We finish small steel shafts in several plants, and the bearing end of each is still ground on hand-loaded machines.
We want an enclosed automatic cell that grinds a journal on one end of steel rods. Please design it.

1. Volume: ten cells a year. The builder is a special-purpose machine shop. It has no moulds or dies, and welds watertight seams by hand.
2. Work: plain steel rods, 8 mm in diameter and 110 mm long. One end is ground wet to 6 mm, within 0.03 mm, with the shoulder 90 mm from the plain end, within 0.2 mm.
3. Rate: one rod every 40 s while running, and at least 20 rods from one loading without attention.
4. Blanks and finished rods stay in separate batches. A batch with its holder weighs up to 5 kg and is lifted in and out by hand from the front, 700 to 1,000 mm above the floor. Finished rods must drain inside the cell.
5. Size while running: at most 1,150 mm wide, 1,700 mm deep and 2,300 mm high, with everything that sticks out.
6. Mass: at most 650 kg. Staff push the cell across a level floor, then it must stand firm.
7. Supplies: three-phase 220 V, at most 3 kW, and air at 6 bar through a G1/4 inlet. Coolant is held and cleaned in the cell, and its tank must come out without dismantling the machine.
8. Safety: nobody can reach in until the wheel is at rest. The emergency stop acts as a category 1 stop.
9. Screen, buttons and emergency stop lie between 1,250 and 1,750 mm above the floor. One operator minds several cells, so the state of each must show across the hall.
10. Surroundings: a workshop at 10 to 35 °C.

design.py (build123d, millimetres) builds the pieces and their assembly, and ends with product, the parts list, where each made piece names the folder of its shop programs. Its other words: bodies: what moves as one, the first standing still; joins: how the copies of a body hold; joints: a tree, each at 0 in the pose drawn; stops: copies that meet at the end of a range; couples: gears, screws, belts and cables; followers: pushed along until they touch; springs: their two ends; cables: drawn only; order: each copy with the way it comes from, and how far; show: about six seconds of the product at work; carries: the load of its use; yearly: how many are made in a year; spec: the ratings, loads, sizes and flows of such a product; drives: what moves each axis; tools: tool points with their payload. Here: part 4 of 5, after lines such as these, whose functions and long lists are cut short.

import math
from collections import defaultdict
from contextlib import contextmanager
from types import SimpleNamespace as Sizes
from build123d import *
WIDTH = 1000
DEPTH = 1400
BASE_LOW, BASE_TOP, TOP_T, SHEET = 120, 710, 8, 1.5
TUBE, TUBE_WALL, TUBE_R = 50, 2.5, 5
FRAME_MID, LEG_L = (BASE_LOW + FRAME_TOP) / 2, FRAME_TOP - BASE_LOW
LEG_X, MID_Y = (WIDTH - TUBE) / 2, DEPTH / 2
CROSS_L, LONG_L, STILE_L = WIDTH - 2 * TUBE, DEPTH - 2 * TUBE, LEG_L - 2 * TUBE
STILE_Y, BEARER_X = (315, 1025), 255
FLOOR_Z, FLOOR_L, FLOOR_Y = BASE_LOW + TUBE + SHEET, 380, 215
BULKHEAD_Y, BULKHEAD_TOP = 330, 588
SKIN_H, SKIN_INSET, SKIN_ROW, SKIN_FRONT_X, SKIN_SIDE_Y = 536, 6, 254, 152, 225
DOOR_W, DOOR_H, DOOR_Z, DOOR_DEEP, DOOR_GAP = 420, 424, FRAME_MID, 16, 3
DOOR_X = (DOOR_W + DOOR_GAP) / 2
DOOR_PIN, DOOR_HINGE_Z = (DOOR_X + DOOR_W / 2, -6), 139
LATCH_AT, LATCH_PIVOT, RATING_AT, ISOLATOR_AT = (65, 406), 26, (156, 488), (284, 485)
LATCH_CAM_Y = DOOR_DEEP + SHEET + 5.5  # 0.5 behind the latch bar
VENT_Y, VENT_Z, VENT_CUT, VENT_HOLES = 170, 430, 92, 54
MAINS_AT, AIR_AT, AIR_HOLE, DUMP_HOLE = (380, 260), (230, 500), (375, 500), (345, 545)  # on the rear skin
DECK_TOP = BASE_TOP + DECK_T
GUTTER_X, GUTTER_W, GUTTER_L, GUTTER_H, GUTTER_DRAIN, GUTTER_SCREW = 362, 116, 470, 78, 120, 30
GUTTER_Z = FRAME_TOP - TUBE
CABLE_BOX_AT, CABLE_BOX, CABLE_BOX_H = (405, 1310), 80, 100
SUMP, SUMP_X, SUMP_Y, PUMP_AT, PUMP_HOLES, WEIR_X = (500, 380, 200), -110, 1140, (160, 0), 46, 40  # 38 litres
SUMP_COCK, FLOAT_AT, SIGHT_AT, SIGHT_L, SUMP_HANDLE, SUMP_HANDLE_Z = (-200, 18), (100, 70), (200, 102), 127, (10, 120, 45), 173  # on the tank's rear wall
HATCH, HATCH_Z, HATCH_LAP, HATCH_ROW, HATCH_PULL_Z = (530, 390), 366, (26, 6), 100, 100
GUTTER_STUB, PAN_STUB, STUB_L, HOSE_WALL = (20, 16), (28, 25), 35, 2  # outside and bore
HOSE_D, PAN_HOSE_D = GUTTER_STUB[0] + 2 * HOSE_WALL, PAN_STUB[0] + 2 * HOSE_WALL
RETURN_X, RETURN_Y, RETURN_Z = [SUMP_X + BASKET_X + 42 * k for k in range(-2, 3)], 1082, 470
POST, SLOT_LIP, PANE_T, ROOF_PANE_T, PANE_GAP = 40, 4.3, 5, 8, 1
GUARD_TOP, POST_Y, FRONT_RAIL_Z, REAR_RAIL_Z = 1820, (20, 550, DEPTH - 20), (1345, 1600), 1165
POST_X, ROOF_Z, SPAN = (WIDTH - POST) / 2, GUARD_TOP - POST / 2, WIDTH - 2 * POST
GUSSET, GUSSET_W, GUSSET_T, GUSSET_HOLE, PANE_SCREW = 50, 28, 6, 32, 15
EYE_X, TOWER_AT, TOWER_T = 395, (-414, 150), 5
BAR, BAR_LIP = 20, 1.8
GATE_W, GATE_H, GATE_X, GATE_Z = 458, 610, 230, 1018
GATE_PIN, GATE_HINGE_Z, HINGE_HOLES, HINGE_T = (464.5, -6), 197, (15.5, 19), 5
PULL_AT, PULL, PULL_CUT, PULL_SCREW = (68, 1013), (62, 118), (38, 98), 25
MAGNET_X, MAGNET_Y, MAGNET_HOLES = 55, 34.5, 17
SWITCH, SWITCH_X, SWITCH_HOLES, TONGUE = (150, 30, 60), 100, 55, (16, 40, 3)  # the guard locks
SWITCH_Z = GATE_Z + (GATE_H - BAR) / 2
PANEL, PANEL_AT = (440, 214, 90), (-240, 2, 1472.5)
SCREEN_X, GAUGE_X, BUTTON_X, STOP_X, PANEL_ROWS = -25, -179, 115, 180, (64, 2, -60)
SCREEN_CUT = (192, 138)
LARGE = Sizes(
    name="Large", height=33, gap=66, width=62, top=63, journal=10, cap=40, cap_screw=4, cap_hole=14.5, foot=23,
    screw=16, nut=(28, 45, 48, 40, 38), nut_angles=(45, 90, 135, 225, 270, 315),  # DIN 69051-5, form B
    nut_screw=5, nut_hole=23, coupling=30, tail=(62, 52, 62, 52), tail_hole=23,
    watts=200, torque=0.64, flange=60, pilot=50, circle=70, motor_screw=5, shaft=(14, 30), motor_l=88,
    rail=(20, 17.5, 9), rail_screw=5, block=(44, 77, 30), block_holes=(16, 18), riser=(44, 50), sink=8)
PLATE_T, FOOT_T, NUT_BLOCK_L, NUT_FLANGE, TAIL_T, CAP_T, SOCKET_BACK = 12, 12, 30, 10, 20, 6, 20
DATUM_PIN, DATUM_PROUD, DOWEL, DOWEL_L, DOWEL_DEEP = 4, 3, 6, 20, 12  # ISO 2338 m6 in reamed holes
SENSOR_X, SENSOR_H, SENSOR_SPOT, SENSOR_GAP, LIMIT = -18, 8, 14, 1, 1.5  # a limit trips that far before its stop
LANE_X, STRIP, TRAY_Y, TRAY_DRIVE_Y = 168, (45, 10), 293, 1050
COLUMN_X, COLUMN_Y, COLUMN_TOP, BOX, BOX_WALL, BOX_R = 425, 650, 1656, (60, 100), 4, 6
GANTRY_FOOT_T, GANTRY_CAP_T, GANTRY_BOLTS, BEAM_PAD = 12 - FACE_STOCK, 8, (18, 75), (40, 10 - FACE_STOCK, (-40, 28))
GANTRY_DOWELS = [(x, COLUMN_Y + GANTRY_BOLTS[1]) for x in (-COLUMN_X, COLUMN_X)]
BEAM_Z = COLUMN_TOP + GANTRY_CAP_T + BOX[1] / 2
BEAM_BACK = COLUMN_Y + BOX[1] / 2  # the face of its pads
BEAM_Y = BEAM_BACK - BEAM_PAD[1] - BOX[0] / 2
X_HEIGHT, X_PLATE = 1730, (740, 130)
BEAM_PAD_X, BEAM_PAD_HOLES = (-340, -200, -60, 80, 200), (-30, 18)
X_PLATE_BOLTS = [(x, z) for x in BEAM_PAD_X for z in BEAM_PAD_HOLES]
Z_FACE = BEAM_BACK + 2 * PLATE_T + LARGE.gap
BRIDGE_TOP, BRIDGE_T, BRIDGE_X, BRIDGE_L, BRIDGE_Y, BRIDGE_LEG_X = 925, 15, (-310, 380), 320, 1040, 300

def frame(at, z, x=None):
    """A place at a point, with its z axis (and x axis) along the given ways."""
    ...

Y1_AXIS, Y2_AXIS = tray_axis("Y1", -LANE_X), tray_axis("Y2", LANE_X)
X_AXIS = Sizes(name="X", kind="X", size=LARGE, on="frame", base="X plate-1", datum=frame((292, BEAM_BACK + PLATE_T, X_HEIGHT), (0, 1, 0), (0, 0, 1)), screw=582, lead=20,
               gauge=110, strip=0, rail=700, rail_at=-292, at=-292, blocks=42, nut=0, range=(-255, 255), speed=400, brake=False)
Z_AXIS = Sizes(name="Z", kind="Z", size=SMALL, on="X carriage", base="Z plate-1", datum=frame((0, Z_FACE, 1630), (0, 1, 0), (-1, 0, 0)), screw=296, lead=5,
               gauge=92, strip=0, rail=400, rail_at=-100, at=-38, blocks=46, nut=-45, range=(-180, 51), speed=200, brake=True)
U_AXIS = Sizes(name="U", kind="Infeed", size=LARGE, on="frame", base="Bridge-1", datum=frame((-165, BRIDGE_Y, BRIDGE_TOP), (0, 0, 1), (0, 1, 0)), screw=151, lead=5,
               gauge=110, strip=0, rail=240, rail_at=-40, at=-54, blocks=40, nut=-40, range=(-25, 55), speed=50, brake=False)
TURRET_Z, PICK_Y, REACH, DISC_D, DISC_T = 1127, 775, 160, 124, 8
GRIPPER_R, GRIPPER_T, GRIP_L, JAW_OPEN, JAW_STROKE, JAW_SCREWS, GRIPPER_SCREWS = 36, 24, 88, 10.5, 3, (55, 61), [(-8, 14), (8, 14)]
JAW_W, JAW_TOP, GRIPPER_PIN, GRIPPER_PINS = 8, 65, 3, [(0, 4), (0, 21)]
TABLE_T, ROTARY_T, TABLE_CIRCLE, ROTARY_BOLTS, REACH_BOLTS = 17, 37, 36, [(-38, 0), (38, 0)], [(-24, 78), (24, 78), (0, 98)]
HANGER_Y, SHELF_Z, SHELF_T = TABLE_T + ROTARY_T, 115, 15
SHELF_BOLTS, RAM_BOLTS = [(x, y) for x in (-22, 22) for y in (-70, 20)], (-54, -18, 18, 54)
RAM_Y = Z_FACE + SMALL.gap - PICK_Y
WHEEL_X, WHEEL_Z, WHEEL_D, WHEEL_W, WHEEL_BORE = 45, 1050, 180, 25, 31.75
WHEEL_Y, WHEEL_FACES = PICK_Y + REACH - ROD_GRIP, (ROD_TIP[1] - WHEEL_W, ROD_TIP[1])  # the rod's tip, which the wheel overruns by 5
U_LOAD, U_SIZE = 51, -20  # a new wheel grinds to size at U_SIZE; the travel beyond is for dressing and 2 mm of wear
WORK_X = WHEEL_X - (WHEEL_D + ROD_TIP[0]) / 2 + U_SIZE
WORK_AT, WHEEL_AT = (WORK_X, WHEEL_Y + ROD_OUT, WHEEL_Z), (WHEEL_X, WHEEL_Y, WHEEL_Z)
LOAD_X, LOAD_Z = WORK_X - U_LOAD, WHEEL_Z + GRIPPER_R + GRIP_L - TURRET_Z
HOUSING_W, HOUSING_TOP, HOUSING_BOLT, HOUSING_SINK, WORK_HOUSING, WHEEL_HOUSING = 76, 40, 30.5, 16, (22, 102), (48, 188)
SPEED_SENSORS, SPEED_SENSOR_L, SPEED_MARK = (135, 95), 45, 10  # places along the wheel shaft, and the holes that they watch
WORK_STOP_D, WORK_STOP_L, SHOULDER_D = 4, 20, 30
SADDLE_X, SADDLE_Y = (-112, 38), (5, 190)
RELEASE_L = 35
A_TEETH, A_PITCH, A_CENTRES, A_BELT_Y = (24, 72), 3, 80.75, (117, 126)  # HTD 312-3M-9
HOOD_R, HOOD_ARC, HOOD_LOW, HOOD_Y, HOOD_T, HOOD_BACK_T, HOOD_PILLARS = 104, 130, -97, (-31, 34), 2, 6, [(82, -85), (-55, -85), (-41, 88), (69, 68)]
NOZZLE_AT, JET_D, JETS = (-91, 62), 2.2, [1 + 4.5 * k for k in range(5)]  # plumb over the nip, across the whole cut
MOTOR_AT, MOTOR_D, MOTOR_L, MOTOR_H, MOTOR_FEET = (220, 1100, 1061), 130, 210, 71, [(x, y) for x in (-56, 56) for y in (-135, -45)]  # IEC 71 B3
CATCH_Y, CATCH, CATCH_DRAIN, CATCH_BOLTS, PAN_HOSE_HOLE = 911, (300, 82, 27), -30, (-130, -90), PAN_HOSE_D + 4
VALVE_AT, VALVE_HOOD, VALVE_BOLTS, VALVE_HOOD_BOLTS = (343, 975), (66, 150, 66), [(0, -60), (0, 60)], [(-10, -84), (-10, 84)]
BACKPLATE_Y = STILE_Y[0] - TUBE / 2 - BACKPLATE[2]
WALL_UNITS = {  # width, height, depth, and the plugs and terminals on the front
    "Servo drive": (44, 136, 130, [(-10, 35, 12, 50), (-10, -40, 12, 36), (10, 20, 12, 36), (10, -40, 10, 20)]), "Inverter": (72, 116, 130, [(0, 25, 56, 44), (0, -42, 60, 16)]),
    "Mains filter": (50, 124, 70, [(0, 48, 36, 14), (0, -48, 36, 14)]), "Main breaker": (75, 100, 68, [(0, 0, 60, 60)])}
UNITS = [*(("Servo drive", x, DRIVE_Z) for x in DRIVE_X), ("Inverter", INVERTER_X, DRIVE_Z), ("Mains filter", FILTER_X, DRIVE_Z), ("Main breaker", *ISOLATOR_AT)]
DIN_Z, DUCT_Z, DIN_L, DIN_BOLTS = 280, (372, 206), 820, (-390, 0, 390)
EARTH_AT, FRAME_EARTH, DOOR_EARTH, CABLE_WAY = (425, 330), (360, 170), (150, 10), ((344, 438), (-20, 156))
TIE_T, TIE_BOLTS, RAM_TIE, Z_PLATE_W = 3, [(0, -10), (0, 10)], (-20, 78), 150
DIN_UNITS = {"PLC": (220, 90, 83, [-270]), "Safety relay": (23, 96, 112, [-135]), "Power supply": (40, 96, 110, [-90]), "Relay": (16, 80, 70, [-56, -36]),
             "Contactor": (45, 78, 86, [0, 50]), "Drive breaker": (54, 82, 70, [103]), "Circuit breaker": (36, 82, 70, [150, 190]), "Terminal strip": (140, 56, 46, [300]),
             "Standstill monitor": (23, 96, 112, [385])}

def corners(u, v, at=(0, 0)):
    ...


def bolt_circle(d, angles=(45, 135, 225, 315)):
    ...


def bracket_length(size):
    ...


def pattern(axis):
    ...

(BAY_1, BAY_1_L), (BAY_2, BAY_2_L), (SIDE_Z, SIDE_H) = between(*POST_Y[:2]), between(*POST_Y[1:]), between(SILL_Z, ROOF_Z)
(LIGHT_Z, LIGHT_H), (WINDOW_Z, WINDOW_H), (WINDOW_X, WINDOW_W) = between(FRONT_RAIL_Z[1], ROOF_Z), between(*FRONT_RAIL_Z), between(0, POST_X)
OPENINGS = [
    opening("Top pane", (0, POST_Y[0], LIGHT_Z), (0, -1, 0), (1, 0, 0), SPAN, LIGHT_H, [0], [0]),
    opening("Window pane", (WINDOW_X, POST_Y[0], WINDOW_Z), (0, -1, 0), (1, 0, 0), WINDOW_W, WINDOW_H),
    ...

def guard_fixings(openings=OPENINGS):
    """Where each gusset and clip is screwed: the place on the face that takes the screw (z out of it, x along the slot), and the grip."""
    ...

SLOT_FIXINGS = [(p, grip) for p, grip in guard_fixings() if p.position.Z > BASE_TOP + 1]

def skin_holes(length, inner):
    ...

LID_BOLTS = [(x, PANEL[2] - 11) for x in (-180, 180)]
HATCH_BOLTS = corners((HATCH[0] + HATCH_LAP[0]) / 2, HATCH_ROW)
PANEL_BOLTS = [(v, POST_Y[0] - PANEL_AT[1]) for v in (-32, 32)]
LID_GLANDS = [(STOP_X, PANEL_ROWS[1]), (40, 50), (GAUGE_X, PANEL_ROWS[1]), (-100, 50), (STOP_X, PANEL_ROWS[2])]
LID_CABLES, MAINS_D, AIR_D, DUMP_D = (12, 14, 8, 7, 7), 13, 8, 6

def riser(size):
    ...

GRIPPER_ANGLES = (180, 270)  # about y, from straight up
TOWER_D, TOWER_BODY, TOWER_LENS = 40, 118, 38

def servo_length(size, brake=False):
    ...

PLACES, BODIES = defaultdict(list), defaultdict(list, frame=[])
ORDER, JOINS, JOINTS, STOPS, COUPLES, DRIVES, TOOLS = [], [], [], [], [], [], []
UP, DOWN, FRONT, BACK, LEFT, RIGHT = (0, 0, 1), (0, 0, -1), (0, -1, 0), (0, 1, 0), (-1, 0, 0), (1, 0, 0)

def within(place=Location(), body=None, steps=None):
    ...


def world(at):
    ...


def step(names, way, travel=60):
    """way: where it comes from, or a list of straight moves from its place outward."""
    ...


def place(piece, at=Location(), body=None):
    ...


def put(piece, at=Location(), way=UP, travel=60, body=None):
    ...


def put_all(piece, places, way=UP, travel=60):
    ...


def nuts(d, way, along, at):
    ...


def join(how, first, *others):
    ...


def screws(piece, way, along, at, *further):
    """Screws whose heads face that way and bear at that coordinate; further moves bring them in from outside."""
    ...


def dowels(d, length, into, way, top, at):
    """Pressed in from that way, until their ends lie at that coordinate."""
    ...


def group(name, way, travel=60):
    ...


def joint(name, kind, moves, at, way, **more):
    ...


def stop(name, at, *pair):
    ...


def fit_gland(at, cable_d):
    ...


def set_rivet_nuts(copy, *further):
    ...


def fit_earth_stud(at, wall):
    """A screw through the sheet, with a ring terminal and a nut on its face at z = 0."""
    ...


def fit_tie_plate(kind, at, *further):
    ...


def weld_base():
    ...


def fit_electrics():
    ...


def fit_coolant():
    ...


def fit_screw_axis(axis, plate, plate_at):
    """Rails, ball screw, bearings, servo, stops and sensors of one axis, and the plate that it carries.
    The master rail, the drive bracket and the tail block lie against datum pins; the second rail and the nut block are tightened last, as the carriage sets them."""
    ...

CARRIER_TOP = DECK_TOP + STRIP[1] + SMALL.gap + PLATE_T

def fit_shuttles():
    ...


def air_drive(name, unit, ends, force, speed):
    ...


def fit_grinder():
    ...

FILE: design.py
def fit_gantry():
    with group("portal", UP, 100):
        beam = put("Beam", Pos(0, BEAM_Y, BEAM_Z))
        join("weld", beam, *put_all("Beam pad", [Pos(x, BEAM_BACK, X_HEIGHT) for x in BEAM_PAD_X], BACK))
        for s in (-1, 1):
            with within(Pos(s * COLUMN_X, COLUMN_Y)):
                cap = join("weld", put("Column cap", Pos(0, 0, COLUMN_TOP), DOWN), beam)  # MIG welds
                column = join("weld", put("Column", Pos(0, 0, DECK_TOP + GANTRY_FOOT_T), DOWN), cap)
                join("weld", put("Column foot", Pos(0, 0, DECK_TOP), DOWN), column)
                knee = frame((-s * BOX[0] / 2, BEAM_Y - COLUMN_Y, COLUMN_TOP + GANTRY_CAP_T), (0, s, 0), (-s, 0, 0))
                join("weld", put("Knee plate", knee, (-s, 0, 0)), column, beam)
    dowels(DOWEL, DOWEL_L, "Deck-1", UP, DECK_TOP + GANTRY_FOOT_T, GANTRY_DOWELS)
    screws("Cap screw M10x25", UP, DECK_TOP + GANTRY_FOOT_T, [p for s in (-1, 1) for p in corners(*GANTRY_BOLTS, (s * COLUMN_X, COLUMN_Y))])
    put("X plate", Pos(0, BEAM_BACK, X_HEIGHT), BACK)
    screws("Button screw M6x20", BACK, BEAM_BACK + PLATE_T, [(x, X_HEIGHT + z) for x, z in X_PLATE_BOLTS])
    fit_screw_axis(X_AXIS, "Z plate", Pos(0, Z_FACE - PLATE_T, X_HEIGHT))
    fit_screw_axis(Z_AXIS, "Ram", Pos(0, PICK_Y + RAM_Y, TURRET_Z + SHELF_Z))
    with within(body="X carriage"):
        fit_tie_plate("Long", frame((-Z_PLATE_W / 2, Z_FACE - PLATE_T / 2, X_HEIGHT), LEFT, BACK))
    with within(body="Z carriage"):
        fit_tie_plate("Short", frame((RAM_TIE[0], PICK_Y + RAM_Y + PLATE_T, TURRET_Z + SHELF_Z + RAM_TIE[1]), BACK, LEFT))


def fit_gripper(number):
    jaws = [f"jaw {number}{side}" for side in "ab"]
    sides = [Rot(0, 0, a) * Pos(JAW_OPEN, 0) for a in (0, 180)]
    with group(f"gripper {number}", UP, 40):
        unit = step([place("Gripper body"), *(place("Gripper jaw", at, jaw) for at, jaw in zip(sides, jaws))], UP)
        for at, jaw, name in zip(sides, jaws, unit[1:]):
            with within(at):
                joint(jaw, "slide", jaw, (0, 0, 46), LEFT, range=(0, JAW_STROKE))
                air_drive(jaw, [unit[0], name], (0, JAW_STROKE), 34, 50)
                with within(body=jaw):
                    put("Finger")
                    screws("Cap screw M3x8", RIGHT, 5, [(0, z) for z in JAW_SCREWS])
    dowels(GRIPPER_PIN, 12, "Turret disc-1", FRONT, -GRIPPER_T / 2 - DISC_T, GRIPPER_PINS)
    screws("Button screw M4x16", FRONT, -GRIPPER_T / 2 - DISC_T, GRIPPER_SCREWS)
    TOOLS.append({"on": unit[0], "at": world((0, 0, GRIP_L)), "payload_kg": 0.1})


def fit_head():
    with within(Pos(0, PICK_Y, TURRET_Z), "Z carriage"):
        with group("head", DOWN, 40):
            slide = step([place("Reach body"), place("Reach table", body="reach table")], UP)
            joint("reach", "slide", "reach table", (0, 0, 80), BACK, range=(0, REACH), after={"U": U_LOAD, "Z": LOAD_Z, "X": LOAD_X})  # interlocked by the PLC
            air_drive("reach", slide, (0, REACH), 280, 300)
            put("Shelf", Pos(0, 0, SHELF_Z))
            screws("Cap screw M6x20", UP, SHELF_Z + SHELF_T - 6.5, SHELF_BOLTS)
            with within(body="reach table"):
                put("Hanger", Pos(0, HANGER_Y), BACK)
                screws("Cap screw M6x20", BACK, HANGER_Y + PLATE_T, REACH_BOLTS)
                rotary = step([place("Rotary body"), place("Rotary table", body="turret")], FRONT)
                screws("Cap screw M8x25", BACK, HANGER_Y + PLATE_T, ROTARY_BOLTS)
                joint("turret", "hinge", "turret", (0, TABLE_T + 10, 0), FRONT, range=(0, 90))
                air_drive("turret", rotary, (), 1.8, 180)
            with within(body="turret"):
                put("Turret disc", way=FRONT)
                screws("Cap screw M5x20", FRONT, 7 - GRIPPER_T / 2 - DISC_T, bolt_circle(TABLE_CIRCLE))
                for number, angle in enumerate(GRIPPER_ANGLES, 1):
                    with within(Rot(0, angle, 0) * Pos(0, 0, GRIPPER_R)):
                        fit_gripper(number)
        screws("Cap screw M6x25", BACK, RAM_Y + PLATE_T, [(x, SHELF_Z + SHELF_T / 2) for x in RAM_BOLTS])


PANEL_PLACE = frame(PANEL_AT, BACK, RIGHT)

HINGE_ROWS = [s * GATE_HINGE_Z + v for s in (-1, 1) for v in (-HINGE_HOLES[1], HINGE_HOLES[1])]
SWITCH_BOLTS = [(s * SWITCH_X + x, FRONT_RAIL_Z[0]) for s in (-1, 1) for x in (-SWITCH_HOLES, SWITCH_HOLES)]
TOWER_BOLTS = [(-POST_X, TOWER_AT[1] + v) for v in (-25, 25)]
GUARD_TIES = [*(("Long", frame((SPAN / 2, POST_Y[2], z), LEFT, FRONT)) for z in (1300, 1600)), *(("Long", frame((x, POST_Y[2], GUARD_TOP - POST), DOWN, FRONT)) for x in (90, 330)),
              *(("Short", frame((POST_X, y, GUARD_TOP - POST), DOWN, LEFT)) for y in (220, 940)), ("Short", frame((280, POST_Y[0], FRONT_RAIL_Z[1] + POST / 2), UP, BACK))]


def erect_guard():
    slot_nuts = [("Slot nut M8", at) for at, _ in SLOT_FIXINGS]
    slot_nuts += [("Slot nut M8", frame((x, POST_Y[1], GUARD_TOP), UP, RIGHT)) for x in (-EYE_X, EYE_X)]
    slot_nuts += [("Slot nut M8", frame((*p, GUARD_TOP), UP, BACK)) for p in TOWER_BOLTS]
    slot_nuts += [("Slot nut M5", frame((x, 0, GATE_Z + z), FRONT, UP)) for x in (-POST_X, POST_X) for z in HINGE_ROWS]
    slot_nuts += [("Slot nut M5", PANEL_PLACE * frame((s * PANEL[0] / 2, *p), (-s, 0, 0), BACK)) for s in (-1, 1) for p in PANEL_BOLTS]
    slot_nuts += [("Slot nut M5", frame((x, POST, z), BACK, RIGHT)) for x, z in SWITCH_BOLTS]
    slot_nuts += [("Slot nut M5", at * frame((*p, 0), UP, BACK)) for _, at in GUARD_TIES for p in TIE_BOLTS]

    def fit_profile(piece, middle, along, length, way):
        """Its slot nuts slide in from one end first."""
        with group(f"{piece.lower()} {len(PLACES[piece]) + 1}", way):
            name, rows = put(piece, frame(middle, along, RIGHT if along[0] == 0 else BACK)), defaultdict(list)
            for nut, at in slot_nuts:
                off = at.position - Vector(middle)
                if off.cross(Vector(along)).length < POST / 2 + 0.1 and abs(off.dot(Vector(along))) < length / 2:
                    rows[round(off.dot(Vector(along)))].append(place(nut, at))
            for s in sorted(rows):
                step(rows[s], along, length / 2 - s + 20)
        return name

    for s in (-1, 1):
        put("Door catch", Pos(s * MAGNET_X, MAGNET_Y, BASE_TOP))
        screws("Cap screw M4x30", UP, BASE_TOP + 24, [(s * MAGNET_X + u, MAGNET_Y) for u in (-MAGNET_HOLES, MAGNET_HOLES)])
    for x, y in ((x, y) for x in (-POST_X, POST_X) for y in POST_Y):
        post = fit_profile("Post", (x, y, (BASE_TOP + GUARD_TOP) / 2), UP, GUARD_TOP - BASE_TOP, UP)
        join("press", put("Post cap", Pos(x, y, GUARD_TOP)), post)
    for y, z in [*((y, ROOF_Z) for y in POST_Y), *((POST_Y[0], z) for z in FRONT_RAIL_Z), (POST_Y[2], REAR_RAIL_Z)]:
        fit_profile("Cross rail", (0, y, z), RIGHT, SPAN, BACK if y > MID_Y else FRONT)
    fit_profile("Mullion", (0, POST_Y[0], WINDOW_Z), UP, WINDOW_H, FRONT)
    for x in (-POST_X, POST_X):
        fit_profile("Front side rail", (x, BAY_1, ROOF_Z), BACK, BAY_1_L, UP)
        fit_profile("Rear side rail", (x, BAY_2, ROOF_Z), BACK, BAY_2_L, UP)
    for o in OPENINGS:
        with within(o.datum):
            step([place("Gusset", at) for at in o.gussets] + [place("Pane clip", at) for at in o.clips], UP)
        ways = defaultdict(list)
        for at, grip in guard_fixings([o]):
            screw = "Button screw M8x16" if at.position.Z > BASE_TOP + 1 else "Button screw M8x12"
            ways[tuple(round(42 * v) for v in at.z_axis.direction)].append(place(screw, at * Pos(0, 0, grip)))
        for way, names in ways.items():
            step(names, [way, o.datum.z_axis.direction * 60])
    put_all("Eye bolt", [Pos(x, POST_Y[1], GUARD_TOP) for x in (-EYE_X, EYE_X)])  # they lift the guard alone; the machine is lifted by fork
    for kind, at in GUARD_TIES:
        fit_tie_plate(kind, at, (-260, 0, 0))
    put_all("Door switch", [Pos(s * SWITCH_X, POST, SWITCH_Z) for s in (-1, 1)], BACK)
    screws("Cap screw M5x30", BACK, POST + SWITCH[1] - 10, SWITCH_BOLTS, (0, 100, 0), (-WIDTH, 0, 0))


def fit_panel():
    out = [(0, 0, -120), (-600, 0, 0)]
    with within(PANEL_PLACE):
        with group("operator panel", DOWN, 100):
            set_rivet_nuts(panel := put("Operator panel"))
        for s in (-1, 1):
            screws("Button screw M5x12", (-s, 0, 0), s * (PANEL[0] / 2 - SHEET), PANEL_BOLTS, (0, 0, 120), out[1])
    with within(frame(PANEL_AT, FRONT, RIGHT)):
        screen = join("glue", *step([place("Screen case", Pos(SCREEN_X, 0)), place("Screen glass", Pos(SCREEN_X, 11))], UP))
        for i, j in corners(1, 1):
            join("clamp", put("Screen clip", Pos(SCREEN_X + 60 * i, j * SCREEN_CUT[1] / 2, -SHEET) * Rot(0, 0, 90 - 90 * j), [(0, 6 * j, 0), *out]), screen)
        for v in PANEL_ROWS:
            join("clamp", panel, join("glue", *step([place("Pressure switch", Pos(GAUGE_X, v)), place("Pressure display", Pos(GAUGE_X, v + 3))], UP)))  # by its own clip
        buttons = [(f"{name} button", f"{name} cap", Pos(BUTTON_X, v)) for name, v in zip(("Start", "Halt", "Reset"), PANEL_ROWS)]
        for body, cap, at in (*buttons, ("Stop collar", "Stop mushroom", Pos(STOP_X, PANEL_ROWS[1]))):
            step([place(body, at), place(cap, at)], UP)
            put("Panel nut", at * frame((0, 0, -SHEET), DOWN), out)
    with within(PANEL_PLACE):
        with group("panel lid", UP):
            put("Panel lid")
            for (u, v), d in zip(LID_GLANDS, LID_CABLES):
                fit_gland(Pos(u, -v, PANEL[2] + 2 * SHEET), d)
        for s in (-1, 1):
            screws("Button screw M4x10", (0, s, 0), s * (PANEL[1] / 2 + SHEET), LID_BOLTS)


def glaze():
    for o in OPENINGS:
        with within(o.datum * Pos(0, 0, GUSSET_W / 2)):
            put(o.pane)
            screws("Button screw M5x10" if o.t == PANE_T else "Button screw M5x16", UP, o.t, o.screws)
    with within(Pos(*TOWER_AT, GUARD_TOP + TOWER_T)), group("tower", UP):
        put("Tower plate", Pos(0, 0, -TOWER_T))
        step([place("Tower body"), *(place(f"{colour} lens", Pos(0, 0, TOWER_BODY + k * TOWER_LENS)) for k, colour in enumerate(("Green", "Amber", "Red")))], UP)
        put("Panel nut", frame((0, 0, -TOWER_T), DOWN), DOWN, 30)
    screws("Button screw M8x16", UP, GUARD_TOP + TOWER_T, TOWER_BOLTS)


def fit_pull(at, wall, screw):
    with within(at):
        put("Door pull")
        screws(screw, DOWN, -wall, [(-PULL_SCREW, 0), (PULL_SCREW, 0)])


def hang_guard_door(s, door):
    """s is -1 on the left and 1 on the right."""
    x, z = (GATE_W - BAR) / 2, (GATE_H - BAR) / 2
    with within(frame((s * GATE_X, BAR / 2, GATE_Z), FRONT, RIGHT), door), group(door, UP):
        put("Door pane", Rot(0, 90 - 90 * s, 0))
        fit_pull(Pos(s * (PULL_AT[0] - GATE_X), PULL_AT[1] - GATE_Z, PANE_T / 2), PANE_T, "Button screw M4x10")
        for i in (-1, 1):
            put("Door stile", frame((i * x, 0, 0), BACK, RIGHT), (i, 0, 0))
            put("Door rail", frame((0, i * z, 0), RIGHT, BACK), (0, i, 0))
        magnet, tongue = ([(s * (middle - GATE_X) + u, v) for u in (-MAGNET_HOLES, MAGNET_HOLES)] for middle, v in ((MAGNET_X, -z), (SWITCH_X, z)))
        for v in HINGE_ROWS:
            put("Door slot nut", frame((s * x, v, BAR / 2), UP, BACK), BACK, z - v + 10)
        for u, v in magnet + tongue:
            put("Door slot nut", frame((u, v, -BAR / 2), DOWN, RIGHT), RIGHT, x - u + 10)
        for k, (i, j) in enumerate(((-1, -1), (1, -1), (1, 1), (-1, 1))):
            with within(Pos(i * x, j * z) * Rot(0, 0, 90 * k)):
                put("Corner cube")
                screws("Button screw M5x12", LEFT, 8, [(0, 0)])
                screws("Button screw M5x12", FRONT, 8, [(0, 0)])
        put("Door magnet", frame((s * (MAGNET_X - GATE_X), -z, -BAR / 2), DOWN, RIGHT), DOWN)
        screws("Button screw M5x10", DOWN, -BAR / 2 - 5, magnet)
        put("Door tongue", frame((s * (SWITCH_X - GATE_X), z, -BAR / 2), DOWN, RIGHT), DOWN)
        screws("Button screw M5x8", DOWN, -BAR / 2 - TONGUE[2], tongue)
    for v in (-GATE_HINGE_Z, GATE_HINGE_Z):
        with within(Pos(s * GATE_PIN[0], GATE_PIN[1], GATE_Z + v) * Rot(0, 90 - 90 * s, 0)):
            step([place("Hinge post leaf"), place("Hinge door leaf", body=door)], FRONT)
            for i, body in ((1, "frame"), (-1, door)):
                with within(body=body):
                    screws(f"Button screw M5x{13 + 3 * i}", FRONT, -GATE_PIN[1] - HINGE_T, [(i * HINGE_HOLES[0], w) for w in (-HINGE_HOLES[1], HINGE_HOLES[1])])
    joint(door, "hinge", door, (s * GATE_PIN[0], GATE_PIN[1], GATE_Z + GATE_HINGE_Z), (0, 0, s), range=(0, 164))  # until the hinges' screw heads meet
    stop(door, 0, *(f"{name}-{(s + 3) // 2}" for name in ("Door magnet", "Door catch")))


def close_cabinet():
    for s, door in ((-1, "left cabinet door"), (1, "right cabinet door")):
        with within(body=door), group(door, FRONT):
            put(door.capitalize(), frame((s * DOOR_X, -SHEET, DOOR_Z), BACK, RIGHT))
            for v in (-DOOR_HINGE_Z, DOOR_HINGE_Z):
                with within(Pos(s * DOOR_PIN[0], DOOR_PIN[1], DOOR_Z + v) * Rot(0, 90 - 90 * s, 0)):
                    step([place("Cabinet hinge arm", body="frame"), place("Cabinet hinge leaf")], RIGHT)
                    screws("Button screw M3x6", BACK, -DOOR_PIN[1], [(-11, -9), (-11, 9)])
            fit_earth_stud(frame((s * (DOOR_X + DOOR_EARTH[0]), DOOR_EARTH[1] - SHEET, DOOR_Z - DOOR_H / 2 + SHEET), UP, BACK), SHEET)
            if s > 0:
                fit_door_furniture()
        screws("Cap screw M5x35", (-s, 0, 0), s * (CROSS_L / 2 - 24), [(TUBE / 2, DOOR_Z + v + w) for v in (-DOOR_HINGE_Z, DOOR_HINGE_Z) for w in (-8, 8)], (-s * 10, 0, 0), (0, 60, 0), (s * 150, 0, 0))
        first = {"latch": 90} if s > 0 else {"latch": 90, "right cabinet door": 90}
        joint(door, "hinge", door, (s * DOOR_PIN[0], DOOR_PIN[1], DOOR_Z + DOOR_HINGE_Z), (0, 0, s), range=(0, 120), after=first)
    with within(Pos(LATCH_AT[0], LATCH_CAM_Y - SHEET, LATCH_AT[1] + LATCH_PIVOT), "latch"):
        put("Latch cam", way=[(0, 60, 0), (WIDTH / 2, 0, 0)])
        screws("Button screw M5x10", BACK, 3, [(0, 0)], (0, 50, 0), (WIDTH / 2, 0, 0))
    stop("left cabinet door", 0, "Left cabinet door-1", "Latch bar-1")
    stop("right cabinet door", 0, "Right cabinet door-1", "Left cabinet door-1")
    with within(frame((0, -SHEET / 2, FRAME_MID), FRONT, RIGHT)):
        put("Surround")
        screws("Button screw M5x12", UP, SHEET / 2, skin_holes(WIDTH, SKIN_FRONT_X))
    for s, vent in ((-1, "Filter fan"), (1, "Outlet filter")):
        face = s * (WIDTH / 2 + SHEET)
        with group(f"skin with {vent.lower()}", (s, 0, 0)):
            put("Side skin", frame((s * (WIDTH + SHEET) / 2, MID_Y, FRAME_MID), RIGHT, BACK))
            put(vent, frame((face, VENT_Y, VENT_Z), (s, 0, 0), BACK), (s, 0, 0))
            bolts = corners(VENT_HOLES, VENT_HOLES, (VENT_Y, VENT_Z))
            screws("Cap screw M3x12", (s, 0, 0), face + s * 8, bolts)
            nuts(3, (-s, 0, 0), s * WIDTH / 2, bolts)
        screws("Button screw M5x12", (s, 0, 0), face, [(MID_Y + u, FRAME_MID + v) for u, v in skin_holes(DEPTH, SKIN_SIDE_Y)])
    with group("rear skin", BACK):
        set_rivet_nuts(put("Rear skin", frame((0, DEPTH + SHEET / 2, FRAME_MID), FRONT, RIGHT)))
        put("Air unit", Pos(AIR_AT[0], DEPTH + SHEET, AIR_AT[1]), BACK)
        screws("Button screw M5x10", FRONT, DEPTH, [(AIR_AT[0] + u, AIR_AT[1]) for u in (-20, 20)])
        for (x, z), d in ((MAINS_AT, MAINS_D), (AIR_HOLE, AIR_D), (DUMP_HOLE, DUMP_D)):
            fit_gland(frame((x, DEPTH + SHEET, z), BACK), d)
    screws("Button screw M5x12", BACK, DEPTH + SHEET, [(u, FRAME_MID + v) for u, v in skin_holes(WIDTH, SKIN_FRONT_X)])
    with within(frame((SUMP_X, DEPTH + SHEET, HATCH_Z), BACK, LEFT)):
        with group("hatch", UP):
            put("Hatch")
            fit_pull(Pos(0, HATCH_PULL_Z, SHEET), SHEET, "Button screw M4x6")
        screws("Thumb screw M5x10", UP, SHEET, HATCH_BOLTS)


def fit_door_furniture():
    with within(Pos(LATCH_AT[0], -SHEET, LATCH_AT[1])):
        latch = step([place("Latch body"), place("Latch handle", Pos(0, 0, LATCH_PIVOT), "latch")], FRONT)
        screws("Button screw M4x6", BACK, SHEET, [(0, 0), (0, -32)])
        joint("latch", "hinge", "latch", (0, 5, LATCH_PIVOT), FRONT, range=(0, 90), holds_by=latch)
    with within(Pos(ISOLATOR_AT[0], -SHEET, ISOLATOR_AT[1])):
        step([place("Isolator case"), place("Isolator knob")], FRONT)
        screws("Button screw M4x8", BACK, SHEET, corners(32, 28))
    with within(frame((RATING_AT[0], -SHEET, RATING_AT[1]), FRONT, RIGHT)):
        put("Rating plate")
        screws("Button screw M3x6", UP, 1, corners(46, 28))
        nuts(3, DOWN, -SHEET, corners(46, 28))


weld_base()
fit_electrics()
fit_coolant()
fit_shuttles()
fit_grinder()
fit_gantry()
fit_head()
erect_guard()
fit_panel()
glaze()
hang_guard_door(-1, "left guard door")
hang_guard_door(1, "right guard door")
close_cabinet()
TOOLS += [{"on": f"Carrier-{k}", "at": [x, TRAY_Y, CARRIER_TOP], "payload_kg": 5} for k, x in ((1, -LANE_X), (2, LANE_X))]


# 220 V three-phase, 10 A: rear gland > main breaker 20 A > mains filter > two breakers.
#   Its earth core > terminal strip > a stud each on backplate, frame and both cabinet doors; the motors are earthed through their cables.
#   Drive breaker 16 A > two contactors in series > six servo drives (1.5 A, 4.5 A peak each), the inverter (4 A) and the pump's breaker.
#     Drives 1 to 6 > Y1, Y2, U, A, X and Z servos, each by one hybrid cable (4 x 0.75 mm2, encoder pair, brake pair). Inverter > wheel motor, 4 x 1.5 mm2.
#     Breaker 4 A > relay 2 > coolant pump, 0.6 A. The relay's coil lies between a PLC output and the safety relay.
#   Breaker 4 A > 24 V supply and the drives' control side, which stay on through a stop.
# 24 V, 5 A: supply > PLC (1.3 A), safety relay, standstill monitor, door locks (0.5 A), screen (0.4 A), tower, valves (0.4 A), fan (0.2 A).
#   Relay 1 > Z brake, 0.3 A. Its coil lies between the Z drive's brake output and the safety relay, so the brake lifts only once the servo holds.
#   PLC inputs: three sensors on each screw axis, the air units' reed switches, start, halt, three pressure switches, the float switch and the safety relay's state.
#   Its motion bus runs through the drives.
# Stop circuit, category 1: the stop button and both door switches open the safety relay on two channels; the reset button closes it again.
#   At once it halts the axes through the PLC, has the inverter brake the wheel (1.2 s), sets the Z brake, stops the pump and lets the dump valve vent the air.
#   After 3 s its delayed contacts drop both contactors.
#   The doors are locked by spring. Their solenoids are fed through the standstill monitor, which compares two sensors on the wheel shaft, and only once the contactors have dropped.
# Air, 6 bar: filter regulator > dump valve > valve block > release cylinder, pressure switches, and a sleeve of eight 4 mm tubes with the reed leads to reach, turret and grippers.
# Coolant: tank > pump > nozzle, 6 l/min > catch pan and gutters > strainer > weir > pump. Pump and float switch are unplugged to draw the tank out.
CABLES, RUBBER, WIRES, SLEEVE, AIR, EARTH = [], "black rubber", "grey plastic", "#55535c plastic", "blue plastic", "green plastic"
LEADS = ((-2, "red plastic"), (2, "black plastic"))
ENTRIES = []  # diameter and place of each cable that passes the bulkhead


def cable(d, finish, *route):
    """A run through corner points, each rounded; a name in the route says which body carries the points after it."""
    body, points = "frame", []
    for item in route:
        if isinstance(item, str):
            body = item
        else:
            points.append((body, Vector(item)))
    legs = [b - a for (_, a), (_, b) in zip(points, points[1:])]
    ENTRIES.extend((d, (p.X, p.Z)) for (_, p), leg in zip(points, legs) if p.Y < BULKHEAD_Y < p.Y + leg.Y and p.Z < BULKHEAD_TOP)
    through = [(*points[0], legs[0])]
    for (body, p), a, b in zip(points[1:], legs, legs[1:]):
        back = min(4 * d, 0.49 * a.length * (1 + (a is legs[0])), 0.49 * b.length * (1 + (b is legs[-1])))
        through += [(body, p - a.normalized() * back, a), (body, p + b.normalized() * back, b)]
    through.append((*points[-1], legs[-1]))
    CABLES.append({"d": d, "finish": finish, "through": [[body, [round(v, 1) for v in p], [round(v, 3) for v in way.normalized()]] for body, p, way in through]})


def terminal(name, k=0, x=0, z=0):
    """A point on the front of a unit in the cabinet."""
    if name in DIN_UNITS:
        return DIN_UNITS[name][3][k] + x, BACKPLATE_Y - DIN_UNITS[name][2], DIN_Z + z
    _, u, v = [unit for unit in UNITS if unit[0] == name][k]
    return u + x, BACKPLATE_Y - WALL_UNITS[name][2] - 12, v + z


def jumper(d, a, b, y=None, finish=RUBBER):
    y = y or min(a[1], b[1]) - 5 * d
    cable(d, finish, a, (a[0], y, a[2]), (b[0], y, b[2]), b)


def through_window(start, x, z):
    return [start, (start[0], 85, start[2]), (start[0], 85, z), (x, 85, z)]


def up_the_box(start, side, dx, dy, z, top):
    """From a terminal through backplate and bulkhead at height z, and up through the left or right cable box."""
    x, y = side * CABLE_BOX_AT[0] + dx, CABLE_BOX_AT[1] + dy
    return [*through_window(start, abs(x), z), *([(-x, 520 + dy, z), (x, 520 + dy, z)] if side < 0 else []), (x, y, z), (x, y, top)]


def on_axis(axis, *p):
    return tuple((axis.datum * Pos(*p)).position)


def socket(axis, out):
    """The last straight of a servo's cable."""
    size = axis.size
    return [on_axis(axis, size.flange / 2 + 10 + s, bracket_length(size) + servo_length(size, axis.brake) - SOCKET_BACK, size.height) for s in (out, 0)]


def sensor_lead(axis, end):
    """Links the axis's three sensors, and gives the way of their common lead from beside the motor."""
    ys, lane = [y for _, y in pattern(axis).sensors], -axis.size.width / 2 - 8
    for a, b in zip((ys[0] + 7, ys[1] + SENSOR_SPOT + 6), ys[1:]):
        cable(3, WIRES, axis.on, on_axis(axis, SENSOR_X, a, 2), on_axis(axis, SENSOR_X, b - 7, 2))
    return [on_axis(axis, *p, 2) for p in ((lane, end), (lane, ys[-1]), (SENSOR_X - 6, ys[-1]))]


def wire_cabinet():
    cable(MAINS_D, RUBBER, *through_window(terminal("Main breaker", 0, 20, 22), MAINS_AT[0], 405), (MAINS_AT[0], 700, 405), (MAINS_AT[0], 900, MAINS_AT[1]), (MAINS_AT[0], DEPTH + 90, MAINS_AT[1]))
    lug = (EARTH_AT[0], BACKPLATE_Y - 5, EARTH_AT[1] - 14)
    jumper(4, terminal("Terminal strip", 0, 60), lug, 150, EARTH)
    jumper(4, terminal("Terminal strip", 0, 46), terminal("Mains filter", 0, 14, -48), finish=EARTH)
    end, (x, y) = terminal("Terminal strip", 0, 18), FRAME_EARTH
    cable(4, EARTH, end, (end[0], y - 14, end[2]), (x, y - 14, 230), (x, y - 14, FLOOR_Z + 5))
    for s, door in ((-1, "left cabinet door"), (1, "right cabinet door")):
        end, x, z = terminal("Terminal strip", 0, 7 * s - 3), s * (DOOR_X + DOOR_EARTH[0]) + 14, DOOR_Z - DOOR_H / 2 + SHEET + 5
        cable(4, EARTH, end, (end[0], 130, end[2]), (end[0], 130, 185), (s * 410, 130, 185), (s * 410, 60, 330), door, (x, 9, 260), (x, 9, z))
    end = terminal("Terminal strip", 0, 32)
    cable(4, EARTH, (MAINS_AT[0], 180, 405), (end[0], 180, end[2]), end)
    jumper(8, terminal("Main breaker", 0, -20, -22), terminal("Mains filter", z=48))
    jumper(8, terminal("Mains filter", z=-48), terminal("Drive breaker", 0, z=18))
    jumper(4, terminal("Drive breaker", 0, 12, 18), terminal("Circuit breaker", 0, z=18))
    jumper(4, terminal("Contactor", 0), terminal("Circuit breaker", 1, z=18), 150)
    jumper(6, terminal("Drive breaker", 0, z=-18), terminal("Contactor", 1, z=-18))
    jumper(6, terminal("Contactor", 1, z=18), terminal("Contactor", 0, z=18))
    jumper(6, terminal("Contactor", 0, -12), terminal("Servo drive", 5, -10, 20))
    jumper(6, terminal("Contactor", 0, 12), terminal("Inverter", 0, -20, -42))
    for k in range(5):
        jumper(6, terminal("Servo drive", k + 1, -10, 50), terminal("Servo drive", k, -10, 20))
        jumper(4, terminal("Servo drive", k, 10, 30), terminal("Servo drive", k + 1, 10, 10), finish=WIRES)
        jumper(4, terminal("Servo drive", k, -10, 31), terminal("Servo drive", k + 1, -10, 39))
    jumper(4, terminal("Circuit breaker", 0, 10, -18), terminal("Servo drive", 5, -10, 31), 105)
    jumper(4, terminal("PLC", 0, -100, 20), terminal("Servo drive", 0, 10, 10), finish=WIRES)
    jumper(4, terminal("Servo drive", 5, 10, 30), terminal("Inverter", 0, -20, 25), finish=WIRES)
    jumper(4, terminal("Circuit breaker", 0, z=-18), terminal("Power supply", z=-28), 150)
    for load in (terminal("PLC", 0, 100, -20), terminal("Safety relay", z=20), terminal("Relay", z=5), terminal("Terminal strip", 0, -60)):
        jumper(4, terminal("Power supply", z=20), load, 155, WIRES)
    for coil in (terminal("Contactor", 0, 0, -18), terminal("Contactor", 1, 14)):
        jumper(3, terminal("Safety relay", 0, 5, -18), coil, 160, WIRES)
    for load in (terminal("Relay", z=-15), terminal("Relay", 1, z=-5), terminal("PLC", 0, 100, 20)):
        jumper(3, terminal("Safety relay", z=-10), load, 160, WIRES)
    jumper(3, terminal("Safety relay", 0, 5), terminal("Inverter", 0, 0, 10), 115, WIRES)
    jumper(3, terminal("Servo drive", 5, 10, -47), terminal("Relay", z=-5), 125, WIRES)
    jumper(3, terminal("Relay", z=15), terminal("Servo drive", 5, 10, -40), finish=WIRES)
    jumper(3, terminal("Terminal strip", 0, -46), terminal("Standstill monitor"), 145, WIRES)
    jumper(3, terminal("Standstill monitor", z=-25), terminal("Safety relay", 0, 5, -28), 120, WIRES)
    (x, z), y = DUMP_HOLE, DEPTH + SHEET + 23
    cable(DUMP_D, WIRES, *through_window(terminal("Safety relay", 0, -5), 355, 440), (355, 1240, 440), (x, 1300, z), (x, y + 45, z), (x - 45, y + 45, z), (x - 45, y, z), (AIR_AT[0] + 36, y, z))
    for s, colour in LEADS:
        fan, y = terminal("PLC", 0, -100 - s, -20), VENT_Y + s
        cable(2, colour, fan, (fan[0], y, fan[2]), (-435, y, fan[2]), (-435, y, VENT_Z), (40 - WIDTH / 2 - SHEET, y, VENT_Z))
    pump = (SUMP_X + PUMP_AT[0], SUMP_Y - 72, FLOOR_Z + SUMP[2] + 87)
    jumper(4, terminal("Circuit breaker", 1, z=-18), terminal("Relay", 1, z=8), 140)
    jumper(4, terminal("PLC", 0, 80, -20), terminal("Relay", 1, z=-15), 145, WIRES)
    cable(7, RUBBER, *through_window(terminal("Relay", 1, z=20), 355, pump[2]), (355, 400, pump[2]), (pump[0], 400, pump[2]), pump)
    x, y, z = SUMP_X + FLOAT_AT[0], SUMP_Y + SUMP[1] / 2 + 12 - SHEET, FLOOR_Z + FLOAT_AT[1]
    cable(4, WIRES, *through_window(terminal("PLC", 0, 33, 20), 355, 425), (355, 600, 425), (200, 900, z), (200, y + 30, z), (x, y + 30, z), (x, y, z))


def wire_deck():
    def drive_plug(k):
        return terminal("Servo drive", k, -10, -40)

    def plc(k):
        return terminal("PLC", 0, 18 * k - 75, 20)

    for k, (s, axis) in enumerate(((-1, Y1_AXIS), (1, Y2_AXIS))):
        end, lead = socket(axis, 40), sensor_lead(axis, 190)
        cable(8, RUBBER, *up_the_box(drive_plug(k), s, -22 * s, -10, 508 + 9 * k, 860), (s * 300, 1300, 860), (s * 300, 1300, end[0][2]), (end[0][0], 1262, end[0][2]), *end)
        cable(3, WIRES, *up_the_box(plc(k), s, -27 * s, 2, 415 + 5 * k, 840), (s * 340, 1312, 840), (s * 340, 1312, lead[0][2]), *lead)
    end, lead = socket(U_AXIS, 150), sensor_lead(U_AXIS, 185)
    cable(8, RUBBER, *up_the_box(drive_plug(2), -1, 0, -22, 526, 870), (end[0][0], 1270, 890), *end)
    cable(3, WIRES, *up_the_box(plc(2), -1, -12, -22, 425, 850), (lead[0][0], 1200, lead[0][2]), *lead)
    x, y = WORK_X - A_CENTRES - LARGE.flange / 2 - 10, WORK_AT[1] + WORK_HOUSING[1] - LARGE.motor_l + SOCKET_BACK
    cable(8, RUBBER, *up_the_box(drive_plug(3), -1, 10, 20, 535, 880), (-200, 1335, 900), (-200, 1335, 1090), "U carriage", (x - 35, 1190, 1020), (x - 35, y, WHEEL_Z), (x, y, WHEEL_Z))
    cable(9, RUBBER, *up_the_box(terminal("Inverter", 0, 20, -42), 1, -12, -24, 499, 870), (MOTOR_AT[0] + 80, 1240, 940), (MOTOR_AT[0] + 80, 1130, 1093), (MOTOR_AT[0] + 80, MOTOR_AT[1] - 67, 1093))
    for k, along in enumerate(SPEED_SENSORS):  # over the wheel's belt cover
        x, y, z = WHEEL_X + 30 + 20 * k, WHEEL_Y + along, WHEEL_Z + 100
        cable(3, WIRES, *up_the_box(terminal("Standstill monitor", 0, 4 * k - 9, 25), 1, -10, 35 * k - 10, 487 - 7 * k, 880), (x, 1290 + 20 * k, 900), (x, 1180, z), (x, y, z),
              (WHEEL_X, y, z), (WHEEL_X, y, WHEEL_Z + SHOULDER_D / 2 + SENSOR_GAP + SPEED_SENSOR_L))

    def valve(x, y, z=20):
        return [(VALVE_AT[0] + x, y, BRIDGE_TOP + z), (VALVE_AT[0] + x, VALVE_AT[1] + 67, BRIDGE_TOP + z)]

    cable(6, WIRES, *up_the_box(plc(3), 1, 0, -27, 432, 880), *valve(20.5, 1220))
    x, y, z = CABLE_BOX_AT[0] - 20, CABLE_BOX_AT[1] + 14, AIR_HOLE[1]
    cable(AIR_D, AIR, (AIR_AT[0] + 42, DEPTH + 38, z), (AIR_AT[0] + 65, DEPTH + 38, z), (AIR_HOLE[0] - 50, DEPTH + 80, z), (AIR_HOLE[0], DEPTH + 80, z), (AIR_HOLE[0], y, z), (x, y, z + 60),
          (x, y, 890), *valve(13, 1250))
    x, y = WORK_X, WORK_AT[1] + SADDLE_Y[1] + PLATE_T + RELEASE_L
    cable(6, AIR, *valve(-21, 1230)[::-1], (90, 1330, 950), (60, 1335, 1190), "U carriage", (x, y + 110, WHEEL_Z), (x, y, WHEEL_Z))

    def riser(k, top):
        """Up the rear right corner of the guard."""
        return [(469, 1275 - 17 * k, 1020), (469, 1275 - 17 * k, top)]

    end, lead = socket(X_AXIS, 35), sensor_lead(X_AXIS, 150)
    cable(8, RUBBER, *up_the_box(drive_plug(4), 1, 24, -8, 544, 860), *riser(5, 1690), (end[0][0], 1100, end[0][2]), *end)
    cable(3, WIRES, *up_the_box(plc(4), 1, 14, -24, 440, 860), *riser(6, lead[0][2]), (lead[0][0], 1000, lead[0][2]), *lead)
    end, lead = socket(Z_AXIS, 53), sensor_lead(Z_AXIS, 170)
    cable(8, RUBBER, *up_the_box(drive_plug(5), 1, 10, 22, 553, 860), *riser(0, 1700), (400, 1290, 1770), (-30, 1335, 1770), (-60, 1200, 1470), "X carriage",
          (-83, 1040, 1742), (-83, 890, 1742), *end)
    cable(3, WIRES, *up_the_box(plc(5), 1, 0, 28, 445, 860), *riser(-0.6, 1700), (400, 1300, 1775), (20, 1345, 1775), (20, 1200, 1470), "X carriage",
          (-73, 1020, 1742), (-73, 900, 1742), (lead[0][0], 870, lead[0][2]), *lead)
    y, z = PICK_Y + 28, TURRET_Z + 100
    cable(16, RUBBER, *valve(0, 1160)[::-1], (440, 1230, 960), *riser(1, 1690), (400, 1276, 1768), (0, 1320, 1768), (-25, 1200, 1450), "X carriage", (-87, 1040, 1722), (-87, 890, 1722),
          (-87, 890, 1610), (-110, 1150, 1500), "Z carriage", (-110, 853, 1410), (-110, 853, 1260), (-110, y, z), (-35, y, z))
    y = PICK_Y + TABLE_T + 18
    cable(13, RUBBER, "Z carriage", (-35, PICK_Y, z), (-125, PICK_Y, z), (-125, PICK_Y - 120, z), "reach table", (-50, PICK_Y - 120, z - 28), (-50, y, z - 28), (-50, y, TURRET_Z + 32.5))
    for s in (-4, 4):  # each gripper's two tubes hang in a loop that follows the quarter turn
        for loop in ([(24 + s, 32, -32.5), (24 + s, 32, -84), (s, 28, -84), (s, 28, -66), (s, 12, -66)], [(s - 35, 32, -32.5), (s - 35, 32, -75), (-88, 27, s - 50), (-70, 27, s), (-70, 12, s)]):
            points = [(x, PICK_Y + y, TURRET_Z + z) for x, y, z in loop]
            cable(4, AIR, "reach table", *points[:2], "turret", *points[2:])

    def to_panel(k, gland, depth):
        """Over the beam, along the right top rail, down the corner and behind the second rail."""
        x, z = PANEL_AT[0] + gland[0], PANEL_AT[2] + gland[1]
        return [*riser(2 + k, 1690), (412 - 15 * k, 1080, 1788), (412 - 15 * k, 830, 1788), (412 - 15 * k, 635, 1778), (412 - 15 * k, 570, 1755), (440 - 13 * k, 400, 1772 - 9 * k), (440 - 13 * k, 75 + 9 * k, 1765 - 9 * k),
                (440 - 13 * k, 60 + 15 * k, 1612), (130, 60 + 15 * k, 1612), (30, 190 + 15 * k, z), (x, 190 + 15 * k, z), (x, PANEL_AT[1] + depth, z)]

    cable(LID_CABLES[0], SLEEVE, *up_the_box(terminal("Safety relay", z=-28), 1, 18, 8, 454, 870), *to_panel(0, LID_GLANDS[0], 50))
    cable(LID_CABLES[1], SLEEVE, *up_the_box(plc(7), 1, 0, 0, 468, 870), *to_panel(1, LID_GLANDS[1], 34))
    cable(LID_CABLES[2], SLEEVE, *valve(-13, 1130)[::-1], (440, 1190, 960), *to_panel(2, LID_GLANDS[2], 30))
    x, z = PANEL_AT[0] + LID_GLANDS[3][0], PANEL_AT[2] + LID_GLANDS[3][1]
    cable(LID_CABLES[3], RUBBER, (*TOWER_AT, GUARD_TOP + TOWER_T + 10), (*TOWER_AT, 1690), (x, 160, 1610), (x, 160, z), (x, PANEL_AT[1] + 34, z))

    def behind(u, v, depth):
        return PANEL_AT[0] + u, PANEL_AT[1] + depth, PANEL_AT[2] + v

    stop_cores, plc_cores = (*LID_GLANDS[0], 50), (*LID_GLANDS[1], 34)
    for v, (u, w, depth) in zip(PANEL_ROWS, (plc_cores, plc_cores, stop_cores)):  # start and halt go to the PLC, reset to the safety relay
        for s, colour in LEADS:
            jumper(2, behind(u, w + v / 12 + s / 2, depth), behind(BUTTON_X, v + s, 45), 72, colour)
            jumper(2, behind(SCREEN_X - 85, v + s, 34), behind(GAUGE_X + 10, v + s, 30), 56, colour)
    inner, outer, y, z = SWITCH_X - SWITCH[0] / 2, SWITCH_X + SWITCH[0] / 2, POST + SWITCH[1] / 2, FRONT_RAIL_Z[0]
    cable(LID_CABLES[4], WIRES, (inner, y, z), (-inner, y, z))  # the two door switches lie in series, and join the stop button's cable
    cable(LID_CABLES[4], WIRES, (-outer, y, z), (-outer - 35, y, z), (-outer - 35, 150, z), behind(*LID_GLANDS[4], 150), behind(*LID_GLANDS[4], 45), behind(STOP_X, PANEL_ROWS[1] - 8, 45))


def pipe_coolant():
    x, y, z, outlet = -CABLE_BOX_AT[0] - 10, CABLE_BOX_AT[1] + 5, WHEEL_Z + NOZZLE_AT[1], FLOOR_Z + SUMP[2] + 22
    pump, nozzle, lintel = SUMP_X + PUMP_AT[0], WHEEL_X + NOZZLE_AT[0], HATCH_Z + HATCH[1] / 2 + 10
    cable(10, RUBBER, (pump, SUMP_Y + 70, outlet), (pump, 1360, outlet), (pump, 1360, lintel), (x, 1360, lintel), (x, y, 650), (x, y, 870), (nozzle + 60, 1280, 870), (nozzle + 60, 1280, z),
          (nozzle, 1130, z), (nozzle, WHEEL_Y + HOOD_Y[1] + 20, z))
    gutters = [(HOSE_D, i * GUTTER_X, STILE_Y[j] + GUTTER_DRAIN, GUTTER_Z) for i, j in ((-1, 1), (-1, 0), (1, 0), (1, 1))]
    for u, (d, x, y, z) in zip(RETURN_X, [*gutters[:2], (PAN_HOSE_D, CATCH_DRAIN, CATCH_Y, BRIDGE_TOP), *gutters[2:]]):
        cable(d, WIRES, (x, y, z - STUB_L), (x, y, 568), (u, RETURN_Y, RETURN_Z + 60), (u, RETURN_Y, RETURN_Z + 2), (u, RETURN_Y, RETURN_Z - 20))


wire_cabinet()
wire_deck()
pipe_coolant()


# ==== Parts list
def made(material, finish, *names):
    return {name: {"folder": name.lower().replace(" ", "_"), "material": material, "finish": finish} for name in names}


def bought(sold_as, *parts, **more):
    """Each part of the unit: name, finish, grams."""
    return {name: {"bought": sold_as, "finish": finish, "grams": grams, **more} for name, finish, grams in parts}


def bearing_rings(name, sold_as, grams):
    return bought(sold_as, (f"{name} outer ring", "steel", round(0.7 * grams)), (f"{name} inner ring", "steel", round(0.3 * grams)))


S235, DC01, STAINLESS, ALUMINIUM = "mild steel S235", "steel DC01", "stainless steel 304", "aluminium 6061-T6"
GREY, IVORY, BLUE, SILVER, YELLOW = "#8b8e9d paint", "#c6c6cb paint", "#232b52 paint", "#a9a9b6 paint", "#8a7c22 paint"
BLACK, DARK, PALE = "black plastic", "#2b2c31 paint", "light grey plastic"
STANDARDS = {"Cap screw": "ISO4762", "Button screw": "ISO7380", "Hex bolt": "ISO4017", "Set screw": "ISO4026", "Dowel": "ISO2338"}
PIECES = {
    **made(S235, GREY, "Leg", "End tube", "Side tube", "Stile", "Cross bearer", "Deck bearer", "Latch bar", "Floor", "Top plate", "Castor pad", "Foot pad", "Cable box", "Tower plate"),
    **made(DC01, GREY, "Surround", "Side skin", "Rear skin", "Hatch", "Bulkhead", "Hose bracket"),
    **made(DC01, IVORY, "Left cabinet door", "Right cabinet door", "Operator panel", "Panel lid"),
    **made(STAINLESS, "stainless steel", "Rating plate", "Left gutter", "Right gutter", "Drain stub", "Pan stub", "Left deflector", "Right deflector", "Catch pan",
           "Coolant tank", "Weir", "Tank lid", "Drip tank", "Work belt guard", "Long tie plate", "Short tie plate"),
    **made("stainless steel 303", "stainless steel", "Tray pin", "Tray post", "Finger"),
    **made("galvanised steel DX51D", "zinc steel", "Backplate"),
    **made(S235, "nickel", "Deck"),

    **made("aluminium 6063-T6", "aluminium", "Post", "Cross rail", "Front side rail", "Rear side rail", "Mullion", "Door stile", "Door rail", "Pane clip"),
    **made("PC", "clear", "Door pane", *(o.pane for o in OPENINGS)),
    **made(ALUMINIUM, "aluminium", *(f"{size} {name}" for size in ("Small", "Large") for name in ("drive bracket", "bearing cap", "tail block", "nut block", "riser")),
           "Tray nut block", "Rail strip", "Carrier", "X plate", "Z plate", "Ram", "Shelf", "Hanger", "Turret disc"),
    **made(ALUMINIUM, "black anodised aluminium", "Work motor bracket", "Release plate"),
    **made("acetal (POM)", "white plastic", "Tray"),
    **made("acetal (POM)", BLACK, "Dresser nest"),
    **made(S235, SILVER, "Column", "Column foot", "Column cap", "Beam", "Beam pad", "Knee plate"),
    **made(S235, BLUE, "Bridge", "Motor stand", "Wheel belt guard", "Wheel belt cover"),
    **made(S235, DARK, "Bridge leg", "Splash sheet", "Spray wall"),
    **made("cast iron", BLUE, "Workhead housing", "Wheel housing", "Wheel head base"),
    **made("steel C45", "blackened steel", "Stop bar", "Saddle", "Drawbar", "Spindle cap", "Wheel hub", "Wheel flange"),
    **made("alloy steel 42CrMo4", "steel", "Work spindle", "Wheel shaft"),
    **made("spring steel", "blackened steel", "Collet spring"),
    **made(S235, YELLOW, "Hood back", "Hood front", "Hood band"),
    **made("PA12", "#232b52 plastic", "Valve hood"),
    **{name: {"bought": f"{STANDARDS[kind]} {name.rpartition(' ')[2]}"} for name in PLACES if (kind := name.rpartition(" ")[0]) in STANDARDS},
    "Foot nut": {"bought": "ISO4035 M16"},
    **{f"Nut M{d}": {"bought": f"ISO4032 M{d}"} for d in (3, 4, 5, 6)},
    **{f"Washer M{d}": {"bought": f"ISO7089 M{d}"} for d in (5, 8)},
    "Wheel nut": {"bought": "ISO4032 M12"},
    **bought("knurled rivet nut M4, flush head", ("Rivet nut M4", "zinc steel", 1)),
    **bought("knurled rivet nut M5, flush head", ("Rivet nut M5", "zinc steel", 1.5)),
    **bought("knurled rivet nut M6, flush head", ("Rivet nut M6", "zinc steel", 3)),
    **bought("T-slot nut M8, slot 8", ("Slot nut M8", "zinc steel", 7)),
    **bought("T-slot nut M5, slot 8", ("Slot nut M5", "zinc steel", 8)),
    **bought("T-slot nut M5, slot 5", ("Door slot nut", "zinc steel", 2)),
    **bought("hand-tightened locking ring M22x1.5", ("Panel nut", BLACK, 3)),
    **bought("pressed-steel swivel castor 75 mm, 200 kg", ("Castor plate", "zinc steel", 300), ("Castor fork", "zinc steel", 400), ("Castor wheel", BLACK, 180)),
    **bought("levelling foot M16, 60 mm", ("Levelling foot", "zinc steel", 480)),
    **bought("cabinet hinge, 120 degrees", ("Cabinet hinge arm", "black paint", 90), ("Cabinet hinge leaf", "black paint", 20)),
    **bought("quarter-turn handle lock with detent", ("Latch body", "chrome", 130), ("Latch handle", "chrome", 50)),
    **bought("latch cam 60 mm", ("Latch cam", "zinc steel", 28)),
    **bought("door-coupled rotary handle", ("Isolator case", BLACK, 110), ("Isolator knob", BLACK, 60)),
    **bought("filter fan 24 V 5 W", ("Filter fan", PALE, 300)),
    **bought("outlet filter 125 mm", ("Outlet filter", PALE, 120)),
    **bought("cable gland M22x1.5 for 10 to 14 mm", ("Cable gland", BLACK, 15)),
    **bought("cable gland M22x1.5 for 5 to 9 mm", ("Small cable gland", BLACK, 15)),
    **bought("edge grommet strip for 2 mm sheet", ("Edge grommet", RUBBER, 12), material="rubber NBR"),
    **bought("cable bush for 80 mm square tube", ("Cable bush", RUBBER, 40), material="rubber NBR"),
    **bought("membrane cable entry plate IP65", ("Cable entry", RUBBER, 140), material="rubber NBR"),
    **bought("self-adhesive closed-cell NBR sponge strip 8 x 4, ends glued", ("Gutter seal", RUBBER, 7), material="foam"),
    **bought("push-in grommet for a 36 hole", ("Hose grommet", RUBBER, 7), material="rubber NBR"),
    **bought("knurled thumb screw DIN 464 M5 x 10", ("Thumb screw M5x10", "stainless steel", 16)),
    **bought("bonded washer M5, steel with an NBR lip", ("Bonded seal M5", "zinc steel", 0.3)),
    **bought("bonded washer M8, steel with an NBR lip", ("Bonded seal M8", "zinc steel", 0.6)),
    **bought("air filter regulator G1/4 with 24 V dump valve", ("Air unit", PALE, 600)),
    **bought("immersion coolant pump 220 V 100 W, 23 l/min, with thermal cut-out", ("Coolant pump", "dark grey paint", 5000)),
    **bought("perforated basket GN 1/2 x 65, 4 litres, with filter fleece", ("Strainer", "stainless steel", 600)),
    **bought("column level gauge 127 mm, G1/4", ("Sight glass", "clear", 110)),
    **bought("side-mounted float switch 24 V, G1/4", ("Float switch", "white plastic", 25)),
    **bought("bow handle 10 x 120", ("Tank handle", "chrome", 110)),
    **bought("AC servo drive 220 V 200 W with separate control supply and brake output", ("Servo drive", BLACK, 800)),
    **bought("inverter 220 V 0.75 kW with DC brake and standstill output", ("Inverter", "dark grey plastic", 1100)),
    **bought("three-phase mains filter 250 V 20 A", ("Mains filter", "zinc steel", 800)),
    **bought("moulded-case breaker 3P 20 A with rotary drive", ("Main breaker", PALE, 650)),
    **bought("square extension shaft 10 mm", ("Breaker shaft", "zinc steel", 165)),
    **bought("top-hat rail 35 x 7.5", ("DIN rail", "zinc steel", 290)),
    **bought("slotted wiring duct 30 x 50", ("Wiring duct", "grey plastic", 260)),
    **bought("PLC 24 V 30 W, 48 inputs, 32 outputs, six-axis motion bus", ("PLC", "dark grey plastic", 1200)),
    **bought("two-channel safety relay 24 V with instant and delayed contacts", ("Safety relay", "yellow plastic", 200)),
    **bought("standstill safety relay 24 V for two proximity sensors", ("Standstill monitor", "yellow plastic", 200)),
    **bought("inductive proximity sensor M8x1, 45 long, 24 V, 2 mm range", ("Speed sensor", "nickel", 12)),
    **bought("thin hexagon nut M8x1", ("Sensor nut", "nickel", 3)),
    **bought("power supply 220 V to 24 V 5 A", ("Power supply", "aluminium", 600)),
    **bought("relay 24 V 6 A with suppressor", ("Relay", "blue plastic", 60)),
    **bought("contactor 3P 18 A, coil 24 V", ("Contactor", PALE, 350)),
    **bought("circuit breaker 3P 16 A", ("Drive breaker", "white plastic", 340)),
    **bought("circuit breaker 2P 4 A", ("Circuit breaker", "white plastic", 230)),
    **bought("rail terminal strip with earth terminals", ("Terminal strip", "blue plastic", 300)),
    **bought("earth ring terminal M4, 4 mm2", ("Earth lug", "brass", 2)),
    **bought("die-cast gusset 50 x 50 for 40 mm profile", ("Gusset", "#77787d paint", 55)),
    **bought("end cap for 40 mm profile", ("Post cap", "grey plastic", 6)),
    **bought("eye bolt DIN 580 M8", ("Eye bolt", "zinc steel", 55)),
    **bought("corner cube for 20 mm profile", ("Corner cube", "black paint", 14)),
    **bought("profile hinge 50 x 64", ("Hinge post leaf", "aluminium", 35), ("Hinge door leaf", "aluminium", 25)),
    **bought("recessed door pull 62 x 118", ("Door pull", "#2f4a35 plastic", 45)),
    **bought("guard-locking safety switch 24 V 6 W, locked by spring, holds 1000 N", ("Door switch", BLACK, 350)),
    **bought("tongue for guard lock", ("Door tongue", "stainless steel", 30)),
    **bought("magnetic door catch 30 N", ("Door catch", BLACK, 50)),
    **bought("counter magnet for door catch", ("Door magnet", BLACK, 20)),
    **bought("signal tower 40 mm 24 V 3 W", ("Tower body", PALE, 120), ("Green lens", "#0f6b45 plastic", 30), ("Amber lens", "#c2401c plastic", 30), ("Red lens", "#e0303a plastic", 30)),
    **bought("7 inch touch screen 24 V 10 W", ("Screen case", BLACK, 600), ("Screen glass", "#b9b6d6 plastic", 40)),
